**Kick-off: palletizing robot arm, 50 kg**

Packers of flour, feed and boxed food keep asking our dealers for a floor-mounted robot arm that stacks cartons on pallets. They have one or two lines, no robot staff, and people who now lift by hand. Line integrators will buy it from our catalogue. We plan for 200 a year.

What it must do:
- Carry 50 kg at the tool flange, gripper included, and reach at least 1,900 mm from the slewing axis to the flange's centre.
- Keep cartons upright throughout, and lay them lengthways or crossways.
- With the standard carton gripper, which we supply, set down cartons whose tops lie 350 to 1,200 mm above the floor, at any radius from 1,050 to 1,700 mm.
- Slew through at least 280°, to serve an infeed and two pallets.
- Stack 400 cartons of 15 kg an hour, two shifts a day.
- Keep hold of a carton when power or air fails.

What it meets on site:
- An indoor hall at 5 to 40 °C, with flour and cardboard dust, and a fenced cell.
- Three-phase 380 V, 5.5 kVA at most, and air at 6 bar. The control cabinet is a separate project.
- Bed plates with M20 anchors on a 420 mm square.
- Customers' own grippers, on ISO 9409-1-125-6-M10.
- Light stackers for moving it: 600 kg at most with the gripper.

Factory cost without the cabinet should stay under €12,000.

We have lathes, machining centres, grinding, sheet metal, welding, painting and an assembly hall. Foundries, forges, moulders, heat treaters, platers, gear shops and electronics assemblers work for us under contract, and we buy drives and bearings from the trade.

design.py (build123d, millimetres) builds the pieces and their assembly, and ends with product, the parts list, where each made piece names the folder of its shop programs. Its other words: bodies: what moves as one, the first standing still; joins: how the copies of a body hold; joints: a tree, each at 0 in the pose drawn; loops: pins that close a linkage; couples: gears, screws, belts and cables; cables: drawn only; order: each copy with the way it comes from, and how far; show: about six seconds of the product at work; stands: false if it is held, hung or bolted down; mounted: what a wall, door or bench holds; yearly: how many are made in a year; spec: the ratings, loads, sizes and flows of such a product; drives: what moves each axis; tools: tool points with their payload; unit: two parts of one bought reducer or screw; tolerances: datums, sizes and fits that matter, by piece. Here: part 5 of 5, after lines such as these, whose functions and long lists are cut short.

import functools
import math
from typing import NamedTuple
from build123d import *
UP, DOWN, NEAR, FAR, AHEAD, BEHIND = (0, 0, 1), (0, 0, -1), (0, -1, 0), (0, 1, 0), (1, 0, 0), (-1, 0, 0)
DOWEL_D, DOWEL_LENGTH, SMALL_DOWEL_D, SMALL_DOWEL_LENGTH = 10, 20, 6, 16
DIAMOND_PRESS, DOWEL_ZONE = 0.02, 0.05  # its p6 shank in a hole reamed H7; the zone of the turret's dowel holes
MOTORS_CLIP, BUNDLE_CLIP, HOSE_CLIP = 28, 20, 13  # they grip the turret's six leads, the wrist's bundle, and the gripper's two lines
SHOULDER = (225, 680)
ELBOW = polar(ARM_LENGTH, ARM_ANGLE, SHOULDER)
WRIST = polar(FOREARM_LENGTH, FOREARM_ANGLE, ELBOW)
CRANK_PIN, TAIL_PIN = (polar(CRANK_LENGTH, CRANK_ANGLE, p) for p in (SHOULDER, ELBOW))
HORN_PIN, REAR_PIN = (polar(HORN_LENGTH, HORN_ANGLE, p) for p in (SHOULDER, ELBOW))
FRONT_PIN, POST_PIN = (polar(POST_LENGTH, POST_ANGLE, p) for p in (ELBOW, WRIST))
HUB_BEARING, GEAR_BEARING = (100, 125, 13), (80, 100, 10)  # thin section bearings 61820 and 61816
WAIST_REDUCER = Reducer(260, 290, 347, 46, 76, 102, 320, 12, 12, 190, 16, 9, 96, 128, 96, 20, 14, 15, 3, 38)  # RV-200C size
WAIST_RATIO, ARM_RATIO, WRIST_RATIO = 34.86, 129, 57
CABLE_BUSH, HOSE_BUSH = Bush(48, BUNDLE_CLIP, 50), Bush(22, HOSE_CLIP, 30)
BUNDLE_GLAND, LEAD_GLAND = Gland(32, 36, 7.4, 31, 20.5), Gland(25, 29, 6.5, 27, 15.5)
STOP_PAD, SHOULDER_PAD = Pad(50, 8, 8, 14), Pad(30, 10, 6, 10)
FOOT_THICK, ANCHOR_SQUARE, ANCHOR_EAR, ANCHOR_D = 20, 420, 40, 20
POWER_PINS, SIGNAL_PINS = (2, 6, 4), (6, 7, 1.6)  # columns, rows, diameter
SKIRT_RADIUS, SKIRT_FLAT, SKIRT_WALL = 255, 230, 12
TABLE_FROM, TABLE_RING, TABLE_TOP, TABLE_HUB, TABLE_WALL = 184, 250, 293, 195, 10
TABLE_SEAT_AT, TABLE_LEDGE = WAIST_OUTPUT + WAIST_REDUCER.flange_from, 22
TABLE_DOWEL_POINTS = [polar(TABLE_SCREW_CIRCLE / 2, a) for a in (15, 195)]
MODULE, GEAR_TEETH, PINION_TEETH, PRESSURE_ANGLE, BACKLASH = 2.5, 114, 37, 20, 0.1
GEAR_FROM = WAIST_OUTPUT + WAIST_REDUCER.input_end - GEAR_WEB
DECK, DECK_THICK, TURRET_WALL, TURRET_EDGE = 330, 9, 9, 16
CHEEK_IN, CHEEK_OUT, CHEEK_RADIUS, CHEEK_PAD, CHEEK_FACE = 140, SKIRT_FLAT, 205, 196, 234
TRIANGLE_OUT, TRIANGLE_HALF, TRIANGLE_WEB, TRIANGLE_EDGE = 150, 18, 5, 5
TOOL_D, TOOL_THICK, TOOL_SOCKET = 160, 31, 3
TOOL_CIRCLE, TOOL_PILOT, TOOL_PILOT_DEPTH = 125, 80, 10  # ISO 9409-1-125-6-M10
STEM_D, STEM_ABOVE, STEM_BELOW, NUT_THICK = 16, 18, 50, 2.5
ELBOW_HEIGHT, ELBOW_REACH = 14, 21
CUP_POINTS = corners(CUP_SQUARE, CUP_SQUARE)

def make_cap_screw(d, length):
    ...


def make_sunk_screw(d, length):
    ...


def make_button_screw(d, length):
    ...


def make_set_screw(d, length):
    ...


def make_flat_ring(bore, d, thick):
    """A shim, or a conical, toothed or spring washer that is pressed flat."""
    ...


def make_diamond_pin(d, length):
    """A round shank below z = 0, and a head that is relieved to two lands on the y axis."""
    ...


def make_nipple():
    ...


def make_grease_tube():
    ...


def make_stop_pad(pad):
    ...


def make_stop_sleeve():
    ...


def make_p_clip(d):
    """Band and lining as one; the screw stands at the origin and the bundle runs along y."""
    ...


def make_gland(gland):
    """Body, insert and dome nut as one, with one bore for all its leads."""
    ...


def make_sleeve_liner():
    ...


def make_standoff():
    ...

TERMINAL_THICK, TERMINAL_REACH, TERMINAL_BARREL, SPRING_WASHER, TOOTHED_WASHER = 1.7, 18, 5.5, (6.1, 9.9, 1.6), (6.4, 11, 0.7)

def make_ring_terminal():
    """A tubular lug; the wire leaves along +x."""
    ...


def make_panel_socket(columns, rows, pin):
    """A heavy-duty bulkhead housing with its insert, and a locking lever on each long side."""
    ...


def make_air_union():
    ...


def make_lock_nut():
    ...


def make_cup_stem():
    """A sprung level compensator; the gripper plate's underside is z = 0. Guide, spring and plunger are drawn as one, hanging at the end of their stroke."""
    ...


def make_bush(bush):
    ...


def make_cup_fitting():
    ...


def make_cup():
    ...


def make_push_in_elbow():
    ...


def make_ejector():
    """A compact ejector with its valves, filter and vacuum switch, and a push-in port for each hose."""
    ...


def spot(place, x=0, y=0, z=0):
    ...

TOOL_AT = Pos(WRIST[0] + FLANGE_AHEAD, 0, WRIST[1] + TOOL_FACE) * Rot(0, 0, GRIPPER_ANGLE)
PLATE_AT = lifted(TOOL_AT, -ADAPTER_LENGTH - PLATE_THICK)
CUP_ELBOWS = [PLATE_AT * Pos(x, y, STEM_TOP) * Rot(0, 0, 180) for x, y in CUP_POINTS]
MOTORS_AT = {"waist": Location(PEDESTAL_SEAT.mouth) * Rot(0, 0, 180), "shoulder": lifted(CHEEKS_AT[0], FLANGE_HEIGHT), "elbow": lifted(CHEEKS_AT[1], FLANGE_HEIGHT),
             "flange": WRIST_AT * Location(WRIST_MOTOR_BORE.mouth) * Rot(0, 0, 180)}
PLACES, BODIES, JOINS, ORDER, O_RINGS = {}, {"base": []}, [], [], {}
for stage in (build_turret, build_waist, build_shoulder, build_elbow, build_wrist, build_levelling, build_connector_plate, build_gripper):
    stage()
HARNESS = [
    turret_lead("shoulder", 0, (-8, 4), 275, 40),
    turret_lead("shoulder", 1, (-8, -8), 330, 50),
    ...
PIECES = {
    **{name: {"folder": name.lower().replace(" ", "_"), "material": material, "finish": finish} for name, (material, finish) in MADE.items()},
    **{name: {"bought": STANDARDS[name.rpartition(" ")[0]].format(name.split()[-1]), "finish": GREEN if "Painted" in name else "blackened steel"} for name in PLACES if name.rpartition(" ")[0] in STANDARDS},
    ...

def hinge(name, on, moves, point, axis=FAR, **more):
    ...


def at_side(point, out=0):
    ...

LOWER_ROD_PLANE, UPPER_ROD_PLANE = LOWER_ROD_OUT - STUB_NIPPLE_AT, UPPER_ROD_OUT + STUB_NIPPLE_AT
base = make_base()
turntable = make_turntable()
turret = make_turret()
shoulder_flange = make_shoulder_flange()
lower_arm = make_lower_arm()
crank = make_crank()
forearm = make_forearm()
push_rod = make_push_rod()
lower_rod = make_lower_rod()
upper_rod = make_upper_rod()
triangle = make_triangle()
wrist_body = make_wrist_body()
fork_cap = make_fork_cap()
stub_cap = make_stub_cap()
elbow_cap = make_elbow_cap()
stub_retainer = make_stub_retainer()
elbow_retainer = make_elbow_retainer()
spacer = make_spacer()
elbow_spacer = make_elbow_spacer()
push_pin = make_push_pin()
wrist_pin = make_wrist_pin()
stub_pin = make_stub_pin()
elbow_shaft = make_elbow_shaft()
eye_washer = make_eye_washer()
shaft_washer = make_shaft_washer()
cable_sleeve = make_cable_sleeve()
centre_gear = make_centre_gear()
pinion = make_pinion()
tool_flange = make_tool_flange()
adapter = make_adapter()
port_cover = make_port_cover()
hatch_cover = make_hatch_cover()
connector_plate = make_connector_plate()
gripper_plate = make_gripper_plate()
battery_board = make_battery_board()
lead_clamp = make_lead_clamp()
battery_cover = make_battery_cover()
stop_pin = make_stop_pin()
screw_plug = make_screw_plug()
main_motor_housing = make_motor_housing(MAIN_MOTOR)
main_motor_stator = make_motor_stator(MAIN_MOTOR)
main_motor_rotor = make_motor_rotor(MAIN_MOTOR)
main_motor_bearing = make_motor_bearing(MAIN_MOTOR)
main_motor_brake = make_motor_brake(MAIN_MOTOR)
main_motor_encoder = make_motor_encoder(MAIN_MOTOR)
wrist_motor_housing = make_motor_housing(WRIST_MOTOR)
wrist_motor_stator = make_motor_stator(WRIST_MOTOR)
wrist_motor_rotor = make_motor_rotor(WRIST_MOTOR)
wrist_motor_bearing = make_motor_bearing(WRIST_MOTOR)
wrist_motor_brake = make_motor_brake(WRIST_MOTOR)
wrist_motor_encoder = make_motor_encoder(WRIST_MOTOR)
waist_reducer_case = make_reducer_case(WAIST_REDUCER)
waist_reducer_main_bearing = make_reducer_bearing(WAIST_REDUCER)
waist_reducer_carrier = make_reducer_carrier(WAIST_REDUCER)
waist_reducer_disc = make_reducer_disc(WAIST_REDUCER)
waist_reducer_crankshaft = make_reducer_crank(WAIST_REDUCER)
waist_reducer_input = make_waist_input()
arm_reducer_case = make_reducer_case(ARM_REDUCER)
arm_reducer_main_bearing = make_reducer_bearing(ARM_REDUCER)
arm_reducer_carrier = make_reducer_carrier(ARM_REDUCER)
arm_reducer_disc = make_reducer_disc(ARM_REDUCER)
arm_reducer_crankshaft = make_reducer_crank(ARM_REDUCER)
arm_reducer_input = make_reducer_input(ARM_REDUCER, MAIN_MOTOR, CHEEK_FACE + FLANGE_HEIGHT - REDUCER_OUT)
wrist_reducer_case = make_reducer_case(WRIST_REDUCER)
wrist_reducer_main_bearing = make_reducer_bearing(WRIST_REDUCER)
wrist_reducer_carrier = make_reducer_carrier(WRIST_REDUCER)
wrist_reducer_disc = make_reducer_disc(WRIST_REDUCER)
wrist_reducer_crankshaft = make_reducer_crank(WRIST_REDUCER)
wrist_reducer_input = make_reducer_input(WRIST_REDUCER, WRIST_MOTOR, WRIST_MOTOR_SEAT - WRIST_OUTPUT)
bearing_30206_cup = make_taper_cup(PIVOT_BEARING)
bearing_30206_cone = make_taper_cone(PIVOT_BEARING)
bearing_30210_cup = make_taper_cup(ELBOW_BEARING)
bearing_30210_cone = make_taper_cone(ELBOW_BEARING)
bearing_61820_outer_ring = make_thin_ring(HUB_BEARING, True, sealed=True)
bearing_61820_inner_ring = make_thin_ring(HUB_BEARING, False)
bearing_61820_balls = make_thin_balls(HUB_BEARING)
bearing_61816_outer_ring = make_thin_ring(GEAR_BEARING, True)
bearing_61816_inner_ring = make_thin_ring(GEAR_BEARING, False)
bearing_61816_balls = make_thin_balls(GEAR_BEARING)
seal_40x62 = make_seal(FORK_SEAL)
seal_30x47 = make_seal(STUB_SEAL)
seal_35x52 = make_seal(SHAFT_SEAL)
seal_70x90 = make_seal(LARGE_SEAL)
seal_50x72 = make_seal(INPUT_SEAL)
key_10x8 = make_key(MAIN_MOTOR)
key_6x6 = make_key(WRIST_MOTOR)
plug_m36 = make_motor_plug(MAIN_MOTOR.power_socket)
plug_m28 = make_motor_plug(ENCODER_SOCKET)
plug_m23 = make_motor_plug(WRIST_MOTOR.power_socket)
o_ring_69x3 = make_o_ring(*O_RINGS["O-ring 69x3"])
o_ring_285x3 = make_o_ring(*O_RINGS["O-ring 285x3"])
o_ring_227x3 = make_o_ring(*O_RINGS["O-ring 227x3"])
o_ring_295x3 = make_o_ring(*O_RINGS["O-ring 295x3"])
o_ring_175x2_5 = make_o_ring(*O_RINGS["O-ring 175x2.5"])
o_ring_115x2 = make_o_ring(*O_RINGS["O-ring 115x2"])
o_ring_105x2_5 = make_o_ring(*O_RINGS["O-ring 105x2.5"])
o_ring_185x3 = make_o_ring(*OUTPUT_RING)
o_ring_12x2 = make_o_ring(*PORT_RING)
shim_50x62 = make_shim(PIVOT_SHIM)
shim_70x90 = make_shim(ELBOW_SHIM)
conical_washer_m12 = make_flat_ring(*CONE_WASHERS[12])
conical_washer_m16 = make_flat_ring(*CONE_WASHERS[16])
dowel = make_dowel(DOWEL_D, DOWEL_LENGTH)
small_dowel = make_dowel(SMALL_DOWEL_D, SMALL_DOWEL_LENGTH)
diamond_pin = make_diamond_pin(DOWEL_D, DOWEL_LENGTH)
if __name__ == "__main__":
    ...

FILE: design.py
    small_diamond_pin = make_diamond_pin(SMALL_DOWEL_D, SMALL_DOWEL_LENGTH)
    grease_nipple = make_nipple()
    grease_tube = make_grease_tube()
    stop_pad = make_stop_pad(STOP_PAD)
    shoulder_pad = make_stop_pad(SHOULDER_PAD)
    stop_sleeve = make_stop_sleeve()
    cable_bush = make_bush(CABLE_BUSH)
    bundle_gland = make_gland(BUNDLE_GLAND)
    lead_gland = make_gland(LEAD_GLAND)
    hose_bush = make_bush(HOSE_BUSH)
    p_clip = make_p_clip(BUNDLE_CLIP)
    large_p_clip = make_p_clip(MOTORS_CLIP)
    small_p_clip = make_p_clip(HOSE_CLIP)
    sleeve_liner = make_sleeve_liner()
    standoff = make_standoff()
    power_socket = make_panel_socket(*POWER_PINS)
    signal_socket = make_panel_socket(*SIGNAL_PINS)
    ring_terminal = make_ring_terminal()
    spring_washer = make_flat_ring(*SPRING_WASHER)
    toothed_washer = make_flat_ring(*TOOTHED_WASHER)
    air_union = make_air_union()
    lock_nut = make_lock_nut()
    cup_stem = make_cup_stem()
    cup_fitting = make_cup_fitting()
    suction_cup = make_cup()
    push_in_elbow = make_push_in_elbow()
    ejector = make_ejector()
    button_screw_m3x8 = make_button_screw(3, 8)
    button_screw_m5x12 = make_button_screw(5, 12)
    painted_screw_m5x20 = make_sunk_screw(5, 20)
    painted_screw_m10x25 = make_sunk_screw(10, 25)
    screw_m4x8 = make_cap_screw(4, 8)
    screw_m4x40 = make_cap_screw(4, 40)
    screw_m5x16 = make_cap_screw(5, 16)
    screw_m6x12 = make_cap_screw(6, 12)
    screw_m6x16 = make_cap_screw(6, 16)
    screw_m6x35 = make_cap_screw(6, 35)
    screw_m6x40 = make_cap_screw(6, 40)
    screw_m8x20 = make_cap_screw(8, 20)
    screw_m8x25 = make_cap_screw(8, 25)
    screw_m10x25 = make_cap_screw(10, 25)
    screw_m10x30 = make_cap_screw(10, 30)
    screw_m10x40 = make_cap_screw(10, 40)
    screw_m12x35 = make_cap_screw(12, 35)
    screw_m12x50 = make_cap_screw(12, 50)
    screw_m12x120 = make_cap_screw(12, 120)
    screw_m16x55 = make_cap_screw(16, 55)
    set_screw_m6x6 = make_set_screw(6, 6)
    set_screw_m8x12 = make_set_screw(8, 12)
    sunk_screw_m5x20 = make_sunk_screw(5, 20)
    sunk_screw_m10x25 = make_sunk_screw(10, 25)
    sunk_screw_m10x60 = make_sunk_screw(10, 60)
    assembly = Compound(children=[
        PLACES["Base"][0] * base,  # Base-1
        PLACES["Turntable"][0] * turntable,  # Turntable-1
        PLACES["Turret"][0] * turret,  # Turret-1
        *[place * shoulder_flange for place in PLACES["Shoulder flange"]],  # Shoulder flange
        PLACES["Lower arm"][0] * lower_arm,  # Lower arm-1
        PLACES["Crank"][0] * crank,  # Crank-1
        PLACES["Forearm"][0] * forearm,  # Forearm-1
        PLACES["Push rod"][0] * push_rod,  # Push rod-1
        PLACES["Lower rod"][0] * lower_rod,  # Lower rod-1
        PLACES["Upper rod"][0] * upper_rod,  # Upper rod-1
        PLACES["Triangle"][0] * triangle,  # Triangle-1
        PLACES["Wrist body"][0] * wrist_body,  # Wrist body-1
        *[place * fork_cap for place in PLACES["Fork cap"]],  # Fork cap
        *[place * stub_cap for place in PLACES["Stub cap"]],  # Stub cap
        PLACES["Elbow cap"][0] * elbow_cap,  # Elbow cap-1
        *[place * stub_retainer for place in PLACES["Stub retainer"]],  # Stub retainer
        PLACES["Elbow retainer"][0] * elbow_retainer,  # Elbow retainer-1
        *[place * spacer for place in PLACES["Spacer"]],  # Spacer
        PLACES["Elbow spacer"][0] * elbow_spacer,  # Elbow spacer-1
        *[place * push_pin for place in PLACES["Push pin"]],  # Push pin
        PLACES["Wrist pin"][0] * wrist_pin,  # Wrist pin-1
        *[place * stub_pin for place in PLACES["Stub pin"]],  # Stub pin
        PLACES["Elbow shaft"][0] * elbow_shaft,  # Elbow shaft-1
        *[place * eye_washer for place in PLACES["Eye washer"]],  # Eye washer
        *[place * shaft_washer for place in PLACES["Shaft washer"]],  # Shaft washer
        PLACES["Cable sleeve"][0] * cable_sleeve,  # Cable sleeve-1
        PLACES["Centre gear"][0] * centre_gear,  # Centre gear-1
        PLACES["Pinion"][0] * pinion,  # Pinion-1
        PLACES["Tool flange"][0] * tool_flange,  # Tool flange-1
        PLACES["Adapter"][0] * adapter,  # Adapter-1
        *[place * port_cover for place in PLACES["Port cover"]],  # Port cover
        PLACES["Hatch cover"][0] * hatch_cover,  # Hatch cover-1
        PLACES["Connector plate"][0] * connector_plate,  # Connector plate-1
        PLACES["Gripper plate"][0] * gripper_plate,  # Gripper plate-1
        PLACES["Battery board"][0] * battery_board,  # Battery board-1
        *[place * lead_clamp for place in PLACES["Lead clamp"]],  # Lead clamp
        PLACES["Battery cover"][0] * battery_cover,  # Battery cover-1
        PLACES["Stop pin"][0] * stop_pin,  # Stop pin-1
        *[place * screw_plug for place in PLACES["Screw plug"]],  # Screw plug
        *[place * main_motor_housing for place in PLACES["Main motor housing"]],  # Main motor housing
        *[place * main_motor_stator for place in PLACES["Main motor stator"]],  # Main motor stator
        *[place * main_motor_rotor for place in PLACES["Main motor rotor"]],  # Main motor rotor
        *[place * main_motor_bearing for place in PLACES["Main motor bearing"]],  # Main motor bearing
        *[place * main_motor_brake for place in PLACES["Main motor brake"]],  # Main motor brake
        *[place * main_motor_encoder for place in PLACES["Main motor encoder"]],  # Main motor encoder
        PLACES["Wrist motor housing"][0] * wrist_motor_housing,  # Wrist motor housing-1
        PLACES["Wrist motor stator"][0] * wrist_motor_stator,  # Wrist motor stator-1
        PLACES["Wrist motor rotor"][0] * wrist_motor_rotor,  # Wrist motor rotor-1
        *[place * wrist_motor_bearing for place in PLACES["Wrist motor bearing"]],  # Wrist motor bearing
        PLACES["Wrist motor brake"][0] * wrist_motor_brake,  # Wrist motor brake-1
        PLACES["Wrist motor encoder"][0] * wrist_motor_encoder,  # Wrist motor encoder-1
        PLACES["Waist reducer case"][0] * waist_reducer_case,  # Waist reducer case-1
        *[place * waist_reducer_main_bearing for place in PLACES["Waist reducer main bearing"]],  # Waist reducer main bearing
        PLACES["Waist reducer carrier"][0] * waist_reducer_carrier,  # Waist reducer carrier-1
        *[place * waist_reducer_disc for place in PLACES["Waist reducer disc"]],  # Waist reducer disc
        *[place * waist_reducer_crankshaft for place in PLACES["Waist reducer crankshaft"]],  # Waist reducer crankshaft
        PLACES["Waist reducer input"][0] * waist_reducer_input,  # Waist reducer input-1
        *[place * arm_reducer_case for place in PLACES["Arm reducer case"]],  # Arm reducer case
        *[place * arm_reducer_main_bearing for place in PLACES["Arm reducer main bearing"]],  # Arm reducer main bearing
        *[place * arm_reducer_carrier for place in PLACES["Arm reducer carrier"]],  # Arm reducer carrier
        *[place * arm_reducer_disc for place in PLACES["Arm reducer disc"]],  # Arm reducer disc
        *[place * arm_reducer_crankshaft for place in PLACES["Arm reducer crankshaft"]],  # Arm reducer crankshaft
        *[place * arm_reducer_input for place in PLACES["Arm reducer input"]],  # Arm reducer input
        PLACES["Wrist reducer case"][0] * wrist_reducer_case,  # Wrist reducer case-1
        *[place * wrist_reducer_main_bearing for place in PLACES["Wrist reducer main bearing"]],  # Wrist reducer main bearing
        PLACES["Wrist reducer carrier"][0] * wrist_reducer_carrier,  # Wrist reducer carrier-1
        *[place * wrist_reducer_disc for place in PLACES["Wrist reducer disc"]],  # Wrist reducer disc
        *[place * wrist_reducer_crankshaft for place in PLACES["Wrist reducer crankshaft"]],  # Wrist reducer crankshaft
        PLACES["Wrist reducer input"][0] * wrist_reducer_input,  # Wrist reducer input-1
        *[place * bearing_30206_cup for place in PLACES["Bearing 30206 cup"]],  # Bearing 30206 cup
        *[place * bearing_30206_cone for place in PLACES["Bearing 30206 cone"]],  # Bearing 30206 cone
        *[place * bearing_30210_cup for place in PLACES["Bearing 30210 cup"]],  # Bearing 30210 cup
        *[place * bearing_30210_cone for place in PLACES["Bearing 30210 cone"]],  # Bearing 30210 cone
        PLACES["Bearing 61820 outer ring"][0] * bearing_61820_outer_ring,  # Bearing 61820 outer ring-1
        PLACES["Bearing 61820 inner ring"][0] * bearing_61820_inner_ring,  # Bearing 61820 inner ring-1
        PLACES["Bearing 61820 balls"][0] * bearing_61820_balls,  # Bearing 61820 balls-1
        PLACES["Bearing 61816 outer ring"][0] * bearing_61816_outer_ring,  # Bearing 61816 outer ring-1
        PLACES["Bearing 61816 inner ring"][0] * bearing_61816_inner_ring,  # Bearing 61816 inner ring-1
        PLACES["Bearing 61816 balls"][0] * bearing_61816_balls,  # Bearing 61816 balls-1
        *[place * seal_40x62 for place in PLACES["Seal 40x62"]],  # Seal 40x62
        *[place * seal_30x47 for place in PLACES["Seal 30x47"]],  # Seal 30x47
        *[place * seal_35x52 for place in PLACES["Seal 35x52"]],  # Seal 35x52
        *[place * seal_70x90 for place in PLACES["Seal 70x90"]],  # Seal 70x90
        *[place * seal_50x72 for place in PLACES["Seal 50x72"]],  # Seal 50x72
        *[place * key_10x8 for place in PLACES["Key 10x8"]],  # Key 10x8
        PLACES["Key 6x6"][0] * key_6x6,  # Key 6x6-1
        *[place * plug_m36 for place in PLACES["Plug M36"]],  # Plug M36
        *[place * plug_m28 for place in PLACES["Plug M28"]],  # Plug M28
        PLACES["Plug M23"][0] * plug_m23,  # Plug M23-1
        PLACES["O-ring 69x3"][0] * o_ring_69x3,  # O-ring 69x3-1
        PLACES["O-ring 285x3"][0] * o_ring_285x3,  # O-ring 285x3-1
        *[place * o_ring_227x3 for place in PLACES["O-ring 227x3"]],  # O-ring 227x3
        *[place * o_ring_295x3 for place in PLACES["O-ring 295x3"]],  # O-ring 295x3
        PLACES["O-ring 175x2.5"][0] * o_ring_175x2_5,  # O-ring 175x2.5-1
        PLACES["O-ring 115x2"][0] * o_ring_115x2,  # O-ring 115x2-1
        PLACES["O-ring 105x2.5"][0] * o_ring_105x2_5,  # O-ring 105x2.5-1
        *[place * o_ring_185x3 for place in PLACES["O-ring 185x3"]],  # O-ring 185x3
        *[place * o_ring_12x2 for place in PLACES["O-ring 12x2"]],  # O-ring 12x2
        *[place * shim_50x62 for place in PLACES["Shim 50x62"]],  # Shim 50x62
        *[place * shim_70x90 for place in PLACES["Shim 70x90"]],  # Shim 70x90
        *[place * conical_washer_m12 for place in PLACES["Conical washer M12"]],  # Conical washer M12
        *[place * conical_washer_m16 for place in PLACES["Conical washer M16"]],  # Conical washer M16
        PLACES["Dowel"][0] * dowel,  # Dowel-1
        PLACES["Small dowel"][0] * small_dowel,  # Small dowel-1
        *[place * diamond_pin for place in PLACES["Diamond pin"]],  # Diamond pin
        PLACES["Small diamond pin"][0] * small_diamond_pin,  # Small diamond pin-1
        *[place * grease_nipple for place in PLACES["Grease nipple"]],  # Grease nipple
        PLACES["Grease tube"][0] * grease_tube,  # Grease tube-1
        *[place * stop_pad for place in PLACES["Stop pad"]],  # Stop pad
        *[place * shoulder_pad for place in PLACES["Shoulder pad"]],  # Shoulder pad
        PLACES["Stop sleeve"][0] * stop_sleeve,  # Stop sleeve-1
        PLACES["Cable bush"][0] * cable_bush,  # Cable bush-1
        *[place * bundle_gland for place in PLACES["Bundle gland"]],  # Bundle gland
        PLACES["Lead gland"][0] * lead_gland,  # Lead gland-1
        PLACES["Hose bush"][0] * hose_bush,  # Hose bush-1
        *[place * p_clip for place in PLACES["P-clip"]],  # P-clip
        PLACES["Large P-clip"][0] * large_p_clip,  # Large P-clip-1
        *[place * small_p_clip for place in PLACES["Small P-clip"]],  # Small P-clip
        PLACES["Sleeve liner"][0] * sleeve_liner,  # Sleeve liner-1
        *[place * standoff for place in PLACES["Standoff"]],  # Standoff
        PLACES["Power socket"][0] * power_socket,  # Power socket-1
        PLACES["Signal socket"][0] * signal_socket,  # Signal socket-1
        *[place * ring_terminal for place in PLACES["Ring terminal"]],  # Ring terminal
        *[place * spring_washer for place in PLACES["Spring washer"]],  # Spring washer
        *[place * toothed_washer for place in PLACES["Toothed washer"]],  # Toothed washer
        PLACES["Air union"][0] * air_union,  # Air union-1
        *[place * lock_nut for place in PLACES["Lock nut"]],  # Lock nut
        *[place * cup_stem for place in PLACES["Cup stem"]],  # Cup stem
        *[place * cup_fitting for place in PLACES["Cup fitting"]],  # Cup fitting
        *[place * suction_cup for place in PLACES["Suction cup"]],  # Suction cup
        *[place * push_in_elbow for place in PLACES["Push-in elbow"]],  # Push-in elbow
        PLACES["Ejector"][0] * ejector,  # Ejector-1
        *[place * button_screw_m3x8 for place in PLACES["Button screw M3x8"]],  # Button screw M3x8
        *[place * button_screw_m5x12 for place in PLACES["Button screw M5x12"]],  # Button screw M5x12
        *[place * painted_screw_m5x20 for place in PLACES["Painted screw M5x20"]],  # Painted screw M5x20
        *[place * painted_screw_m10x25 for place in PLACES["Painted screw M10x25"]],  # Painted screw M10x25
        *[place * screw_m4x8 for place in PLACES["Screw M4x8"]],  # Screw M4x8
        *[place * screw_m4x40 for place in PLACES["Screw M4x40"]],  # Screw M4x40
        *[place * screw_m5x16 for place in PLACES["Screw M5x16"]],  # Screw M5x16
        *[place * screw_m6x12 for place in PLACES["Screw M6x12"]],  # Screw M6x12
        *[place * screw_m6x16 for place in PLACES["Screw M6x16"]],  # Screw M6x16
        *[place * screw_m6x35 for place in PLACES["Screw M6x35"]],  # Screw M6x35
        PLACES["Screw M6x40"][0] * screw_m6x40,  # Screw M6x40-1
        *[place * screw_m8x20 for place in PLACES["Screw M8x20"]],  # Screw M8x20
        *[place * screw_m8x25 for place in PLACES["Screw M8x25"]],  # Screw M8x25
        *[place * screw_m10x25 for place in PLACES["Screw M10x25"]],  # Screw M10x25
        *[place * screw_m10x30 for place in PLACES["Screw M10x30"]],  # Screw M10x30
        *[place * screw_m10x40 for place in PLACES["Screw M10x40"]],  # Screw M10x40
        *[place * screw_m12x35 for place in PLACES["Screw M12x35"]],  # Screw M12x35
        *[place * screw_m12x50 for place in PLACES["Screw M12x50"]],  # Screw M12x50
        *[place * screw_m12x120 for place in PLACES["Screw M12x120"]],  # Screw M12x120
        *[place * screw_m16x55 for place in PLACES["Screw M16x55"]],  # Screw M16x55
        *[place * set_screw_m6x6 for place in PLACES["Set screw M6x6"]],  # Set screw M6x6
        PLACES["Set screw M8x12"][0] * set_screw_m8x12,  # Set screw M8x12-1
        *[place * sunk_screw_m5x20 for place in PLACES["Sunk screw M5x20"]],  # Sunk screw M5x20
        PLACES["Sunk screw M10x25"][0] * sunk_screw_m10x25,  # Sunk screw M10x25-1
        PLACES["Sunk screw M10x60"][0] * sunk_screw_m10x60,  # Sunk screw M10x60-1
    ])

product = {
    "name": "Four-axis palletizing robot",
    "yearly": 200,
    "pieces": PIECES,
    "bodies": BODIES,
    "joins": JOINS,
    # The ranges are the controller's; beyond its own, the waist meets its stop pin and the shoulder one of its two pads on the turret.
    # Shoulder and elbow limit each other: the controller keeps the crank 23 to 143 degrees behind the lower arm, and two pads stop it at 20 and 145.
    # The six pivots without a range swing only as far as their parallelograms take them
    "joints": [
        hinge("waist", "base", "turret", (0, 0, TABLE_SEAT_AT), UP, range=[-70, 250]),
        hinge("shoulder", "turret", "lower arm", at_side(SHOULDER, CHEEK_IN), range=[-59, 61], after={"elbow": 21.5}),
        hinge("elbow", "turret", "crank", at_side(SHOULDER, -CHEEK_IN), range=[-20, 97], after={"shoulder": 18}),
        hinge("forearm pivot", "lower arm", "forearm", ELBOW),
        hinge("crank pin", "crank", "push rod", CRANK_PIN),
        hinge("triangle pivot", "forearm", "triangle", at_side(ELBOW, TRIANGLE_OUT)),
        hinge("horn pin", "turret", "lower rod", at_side(HORN_PIN, LOWER_ROD_PLANE)),
        hinge("wrist pivot", "forearm", "wrist", WRIST),
        hinge("front pin", "triangle", "upper rod", at_side(FRONT_PIN, UPPER_ROD_PLANE)),
        hinge("flange", "wrist", "flange", tuple(spot(TOOL_AT, z=TOOL_THICK)), UP, range=[-360, 360]),
        hinge("centre gear", "turret", "centre gear", (0, 0, GEAR_FROM), UP),
        *[hinge(f"{axis} rotor", "wrist" if axis == "flange" else "turret", f"{axis} rotor", tuple(spot(place)), FAR if axis in ("shoulder", "elbow") else UP) for axis, place in MOTORS_AT.items()],
    ],
    "loops": [
        {"between": ["push rod", "forearm"], "at": at_side(TAIL_PIN), "axis": list(FAR)},
        {"between": ["lower rod", "triangle"], "at": at_side(REAR_PIN, LOWER_ROD_PLANE), "axis": list(FAR)},
        {"between": ["upper rod", "wrist"], "at": at_side(POST_PIN, UPPER_ROD_PLANE), "axis": list(FAR)},
    ],
    "couples": [
        {"follows": "centre gear", "drive": "waist", "ratio": -WAIST_RATIO, "between": ["Waist reducer input-1", "Waist reducer carrier-1"], "unit": True},
        {"follows": "waist rotor", "drive": "centre gear", "ratio": -GEAR_TEETH / PINION_TEETH, "between": ["Pinion-1", "Centre gear-1"]},
        {"follows": "shoulder rotor", "drive": "shoulder", "ratio": ARM_RATIO, "between": ["Arm reducer input-1", "Arm reducer carrier-1"], "unit": True},
        {"follows": "elbow rotor", "drive": "elbow", "ratio": ARM_RATIO, "between": ["Arm reducer input-2", "Arm reducer carrier-2"], "unit": True},
        {"follows": "flange rotor", "drive": "flange", "ratio": WRIST_RATIO, "between": ["Wrist reducer input-1", "Wrist reducer carrier-1"], "unit": True},
    ],
    # The ratings are the reducers'; at 80% efficiency the motors give more: 2190 N m at the waist, 2630 at shoulder and elbow, 220 at the flange.
    # The parallelograms keep the forearm's moment off the shoulder. At full reach with the payload the shoulder holds 1370 N m and the elbow 760.
    # The drives' current limits keep each reducer under its peak.
    "drives": [
        {"joint": "waist", "by": ["Main motor stator-3", "Main motor rotor-3"], "rated": 1960, "peak": 4900, "speed": 163, "brake": True},
        {"joint": "shoulder", "by": ["Main motor stator-1", "Main motor rotor-1"], "rated": 1568, "peak": 3920, "speed": 131, "brake": True},
        {"joint": "elbow", "by": ["Main motor stator-2", "Main motor rotor-2"], "rated": 1568, "peak": 3920, "speed": 139, "brake": True},
        {"joint": "flange", "by": ["Wrist motor stator-1", "Wrist motor rotor-1"], "rated": 167, "peak": 412, "speed": 296, "brake": True},
    ],

    # The payload is the flange's. This gripper, which weighs under 5 kg, holds a carton of 15 kg at full speed with a factor of 2; the controller keeps any that it doesn't know to be light to 3 m/s2
    #   and 65 degrees a second. Its hose's loop lets the flange turn from -45 to 135 degrees, and the controller is set to that while it is fitted.
    "tools": [{"on": "Tool flange-1", "at": list(spot(TOOL_AT)), "payload_kg": 50}],
    # Electrics. The cabinet holds the mains breaker, the drives, the 24 V supply with its fuses, the brake relays and the two-channel stop circuit, which cuts the drives and drops the brakes.
    # The robot works in a fenced cell, whose gate is in that circuit: its links shear against each other, and have no guards of their own.
    # Rail 380 V, three phases, from four drives through the power socket (40 A contacts): waist, shoulder and elbow motors 10 A rated and 28 A peak,
    #   each on a lead of 4 x 2.5 mm2; wrist motor 2.5 A rated and 7.5 A peak on 4 x 1 mm2.
    # Earth, from the power socket's earth contact: the connector plate through the socket's housing, the base by its own lead and stud,
    #   lower arm and forearm by a lead of 4 mm2 in the middle of the wrist's bundle, turret and wrist through their motors' fourth cores.
    # Rail 24 V, 4 A, through the signal socket: each brake (0.9 A) from its own relay output, over the link between the sockets and on two more cores of its motor's power lead;
    #   the ejector's valve (0.1 A) and vacuum switch from the I/O board, on the gripper lead from the signal socket.
    # Rail 5 V, 0.2 A a drive, through the signal socket: each encoder and its motor's thermal protector, on its own encoder lead.
    # Rail 3.6 V, 0.4 mA, from the lithium cell on the battery board: one diode for each encoder, on the battery lead to the signal socket.
    # Air, 6 bar: union, air hose, ejector, and a vacuum hose to each cup. Without 24 V the ejector goes on sucking, and without air its non-return valve keeps the vacuum;
    #   the check valve in each stem shuts off a cup that doesn't seal.
    "cables": HARNESS,
    # The harness has no step here. It is drawn in before its clips and glands are tightened, its plugs are wired, and the covers and the connector plate are closed
    "order": ORDER,
    "show": [
        {"move": {"shoulder": 12, "elbow": 42}, "seconds": 0.9},
        {"move": {"shoulder": -8, "elbow": 4}, "seconds": 0.8},
        {"move": {"waist": 165, "flange": 90}, "seconds": 1.4},
        {"move": {"shoulder": 38, "elbow": 62}, "seconds": 0.9},
        {"move": {"shoulder": 0, "elbow": 0}, "seconds": 0.8},
        {"move": {"waist": 0, "flange": 0}, "seconds": 1.4},
    ],
    # The dowel and the diamond pin set the gear's bearing over the waist reducer. In each casting their holes are reamed in one set-up with that seat.
    "tolerances": {name: {"datums": [[0, -SKIRT_FLAT + SKIRT_WALL / 2, TABLE_TOP], seat], "features": [{"at": [x, y, TABLE_TOP + side * DOWEL_LENGTH / 4], "size": "H7", "position": DOWEL_ZONE} for x, y in TABLE_DOWEL_POINTS]}
                   for name, side, seat in (("Turntable", -1, [WAIST_REDUCER.body / 2, 0, TABLE_SEAT_AT - TABLE_LEDGE / 2]), ("Turret", 1, [GEAR_BEARING[1] / 2, 0, DECK - DECK_THICK + GEAR_BEARING[2] / 2]))},
    "stands": False,
    "mounted": ["Base-1"],
    # The load is the payload, lifted at twice its weight.
    "spec": {"grams": 500000, "volts": 380, "watts": 5500, "mates": [["Tool flange-1", f"PCD {TOOL_CIRCLE}"], ["Base-1", f"holes {ANCHOR_SQUARE}"]],
             "loads": [{"on": "Gripper plate-1", "newtons": 1000, "way": list(DOWN), "at": list(spot(PLATE_AT))}],
             "flows": [{"of": "air", "bar": 0.8, "in": list(spot(PLATE_AT * Pos(*CUP_POINTS[0]), z=-STEM_BELOW - 15)), "out": list(spot(CUP_ELBOWS[0], x=ELBOW_REACH / 2, z=ELBOW_HEIGHT)), "bore": 3.5}]},
}
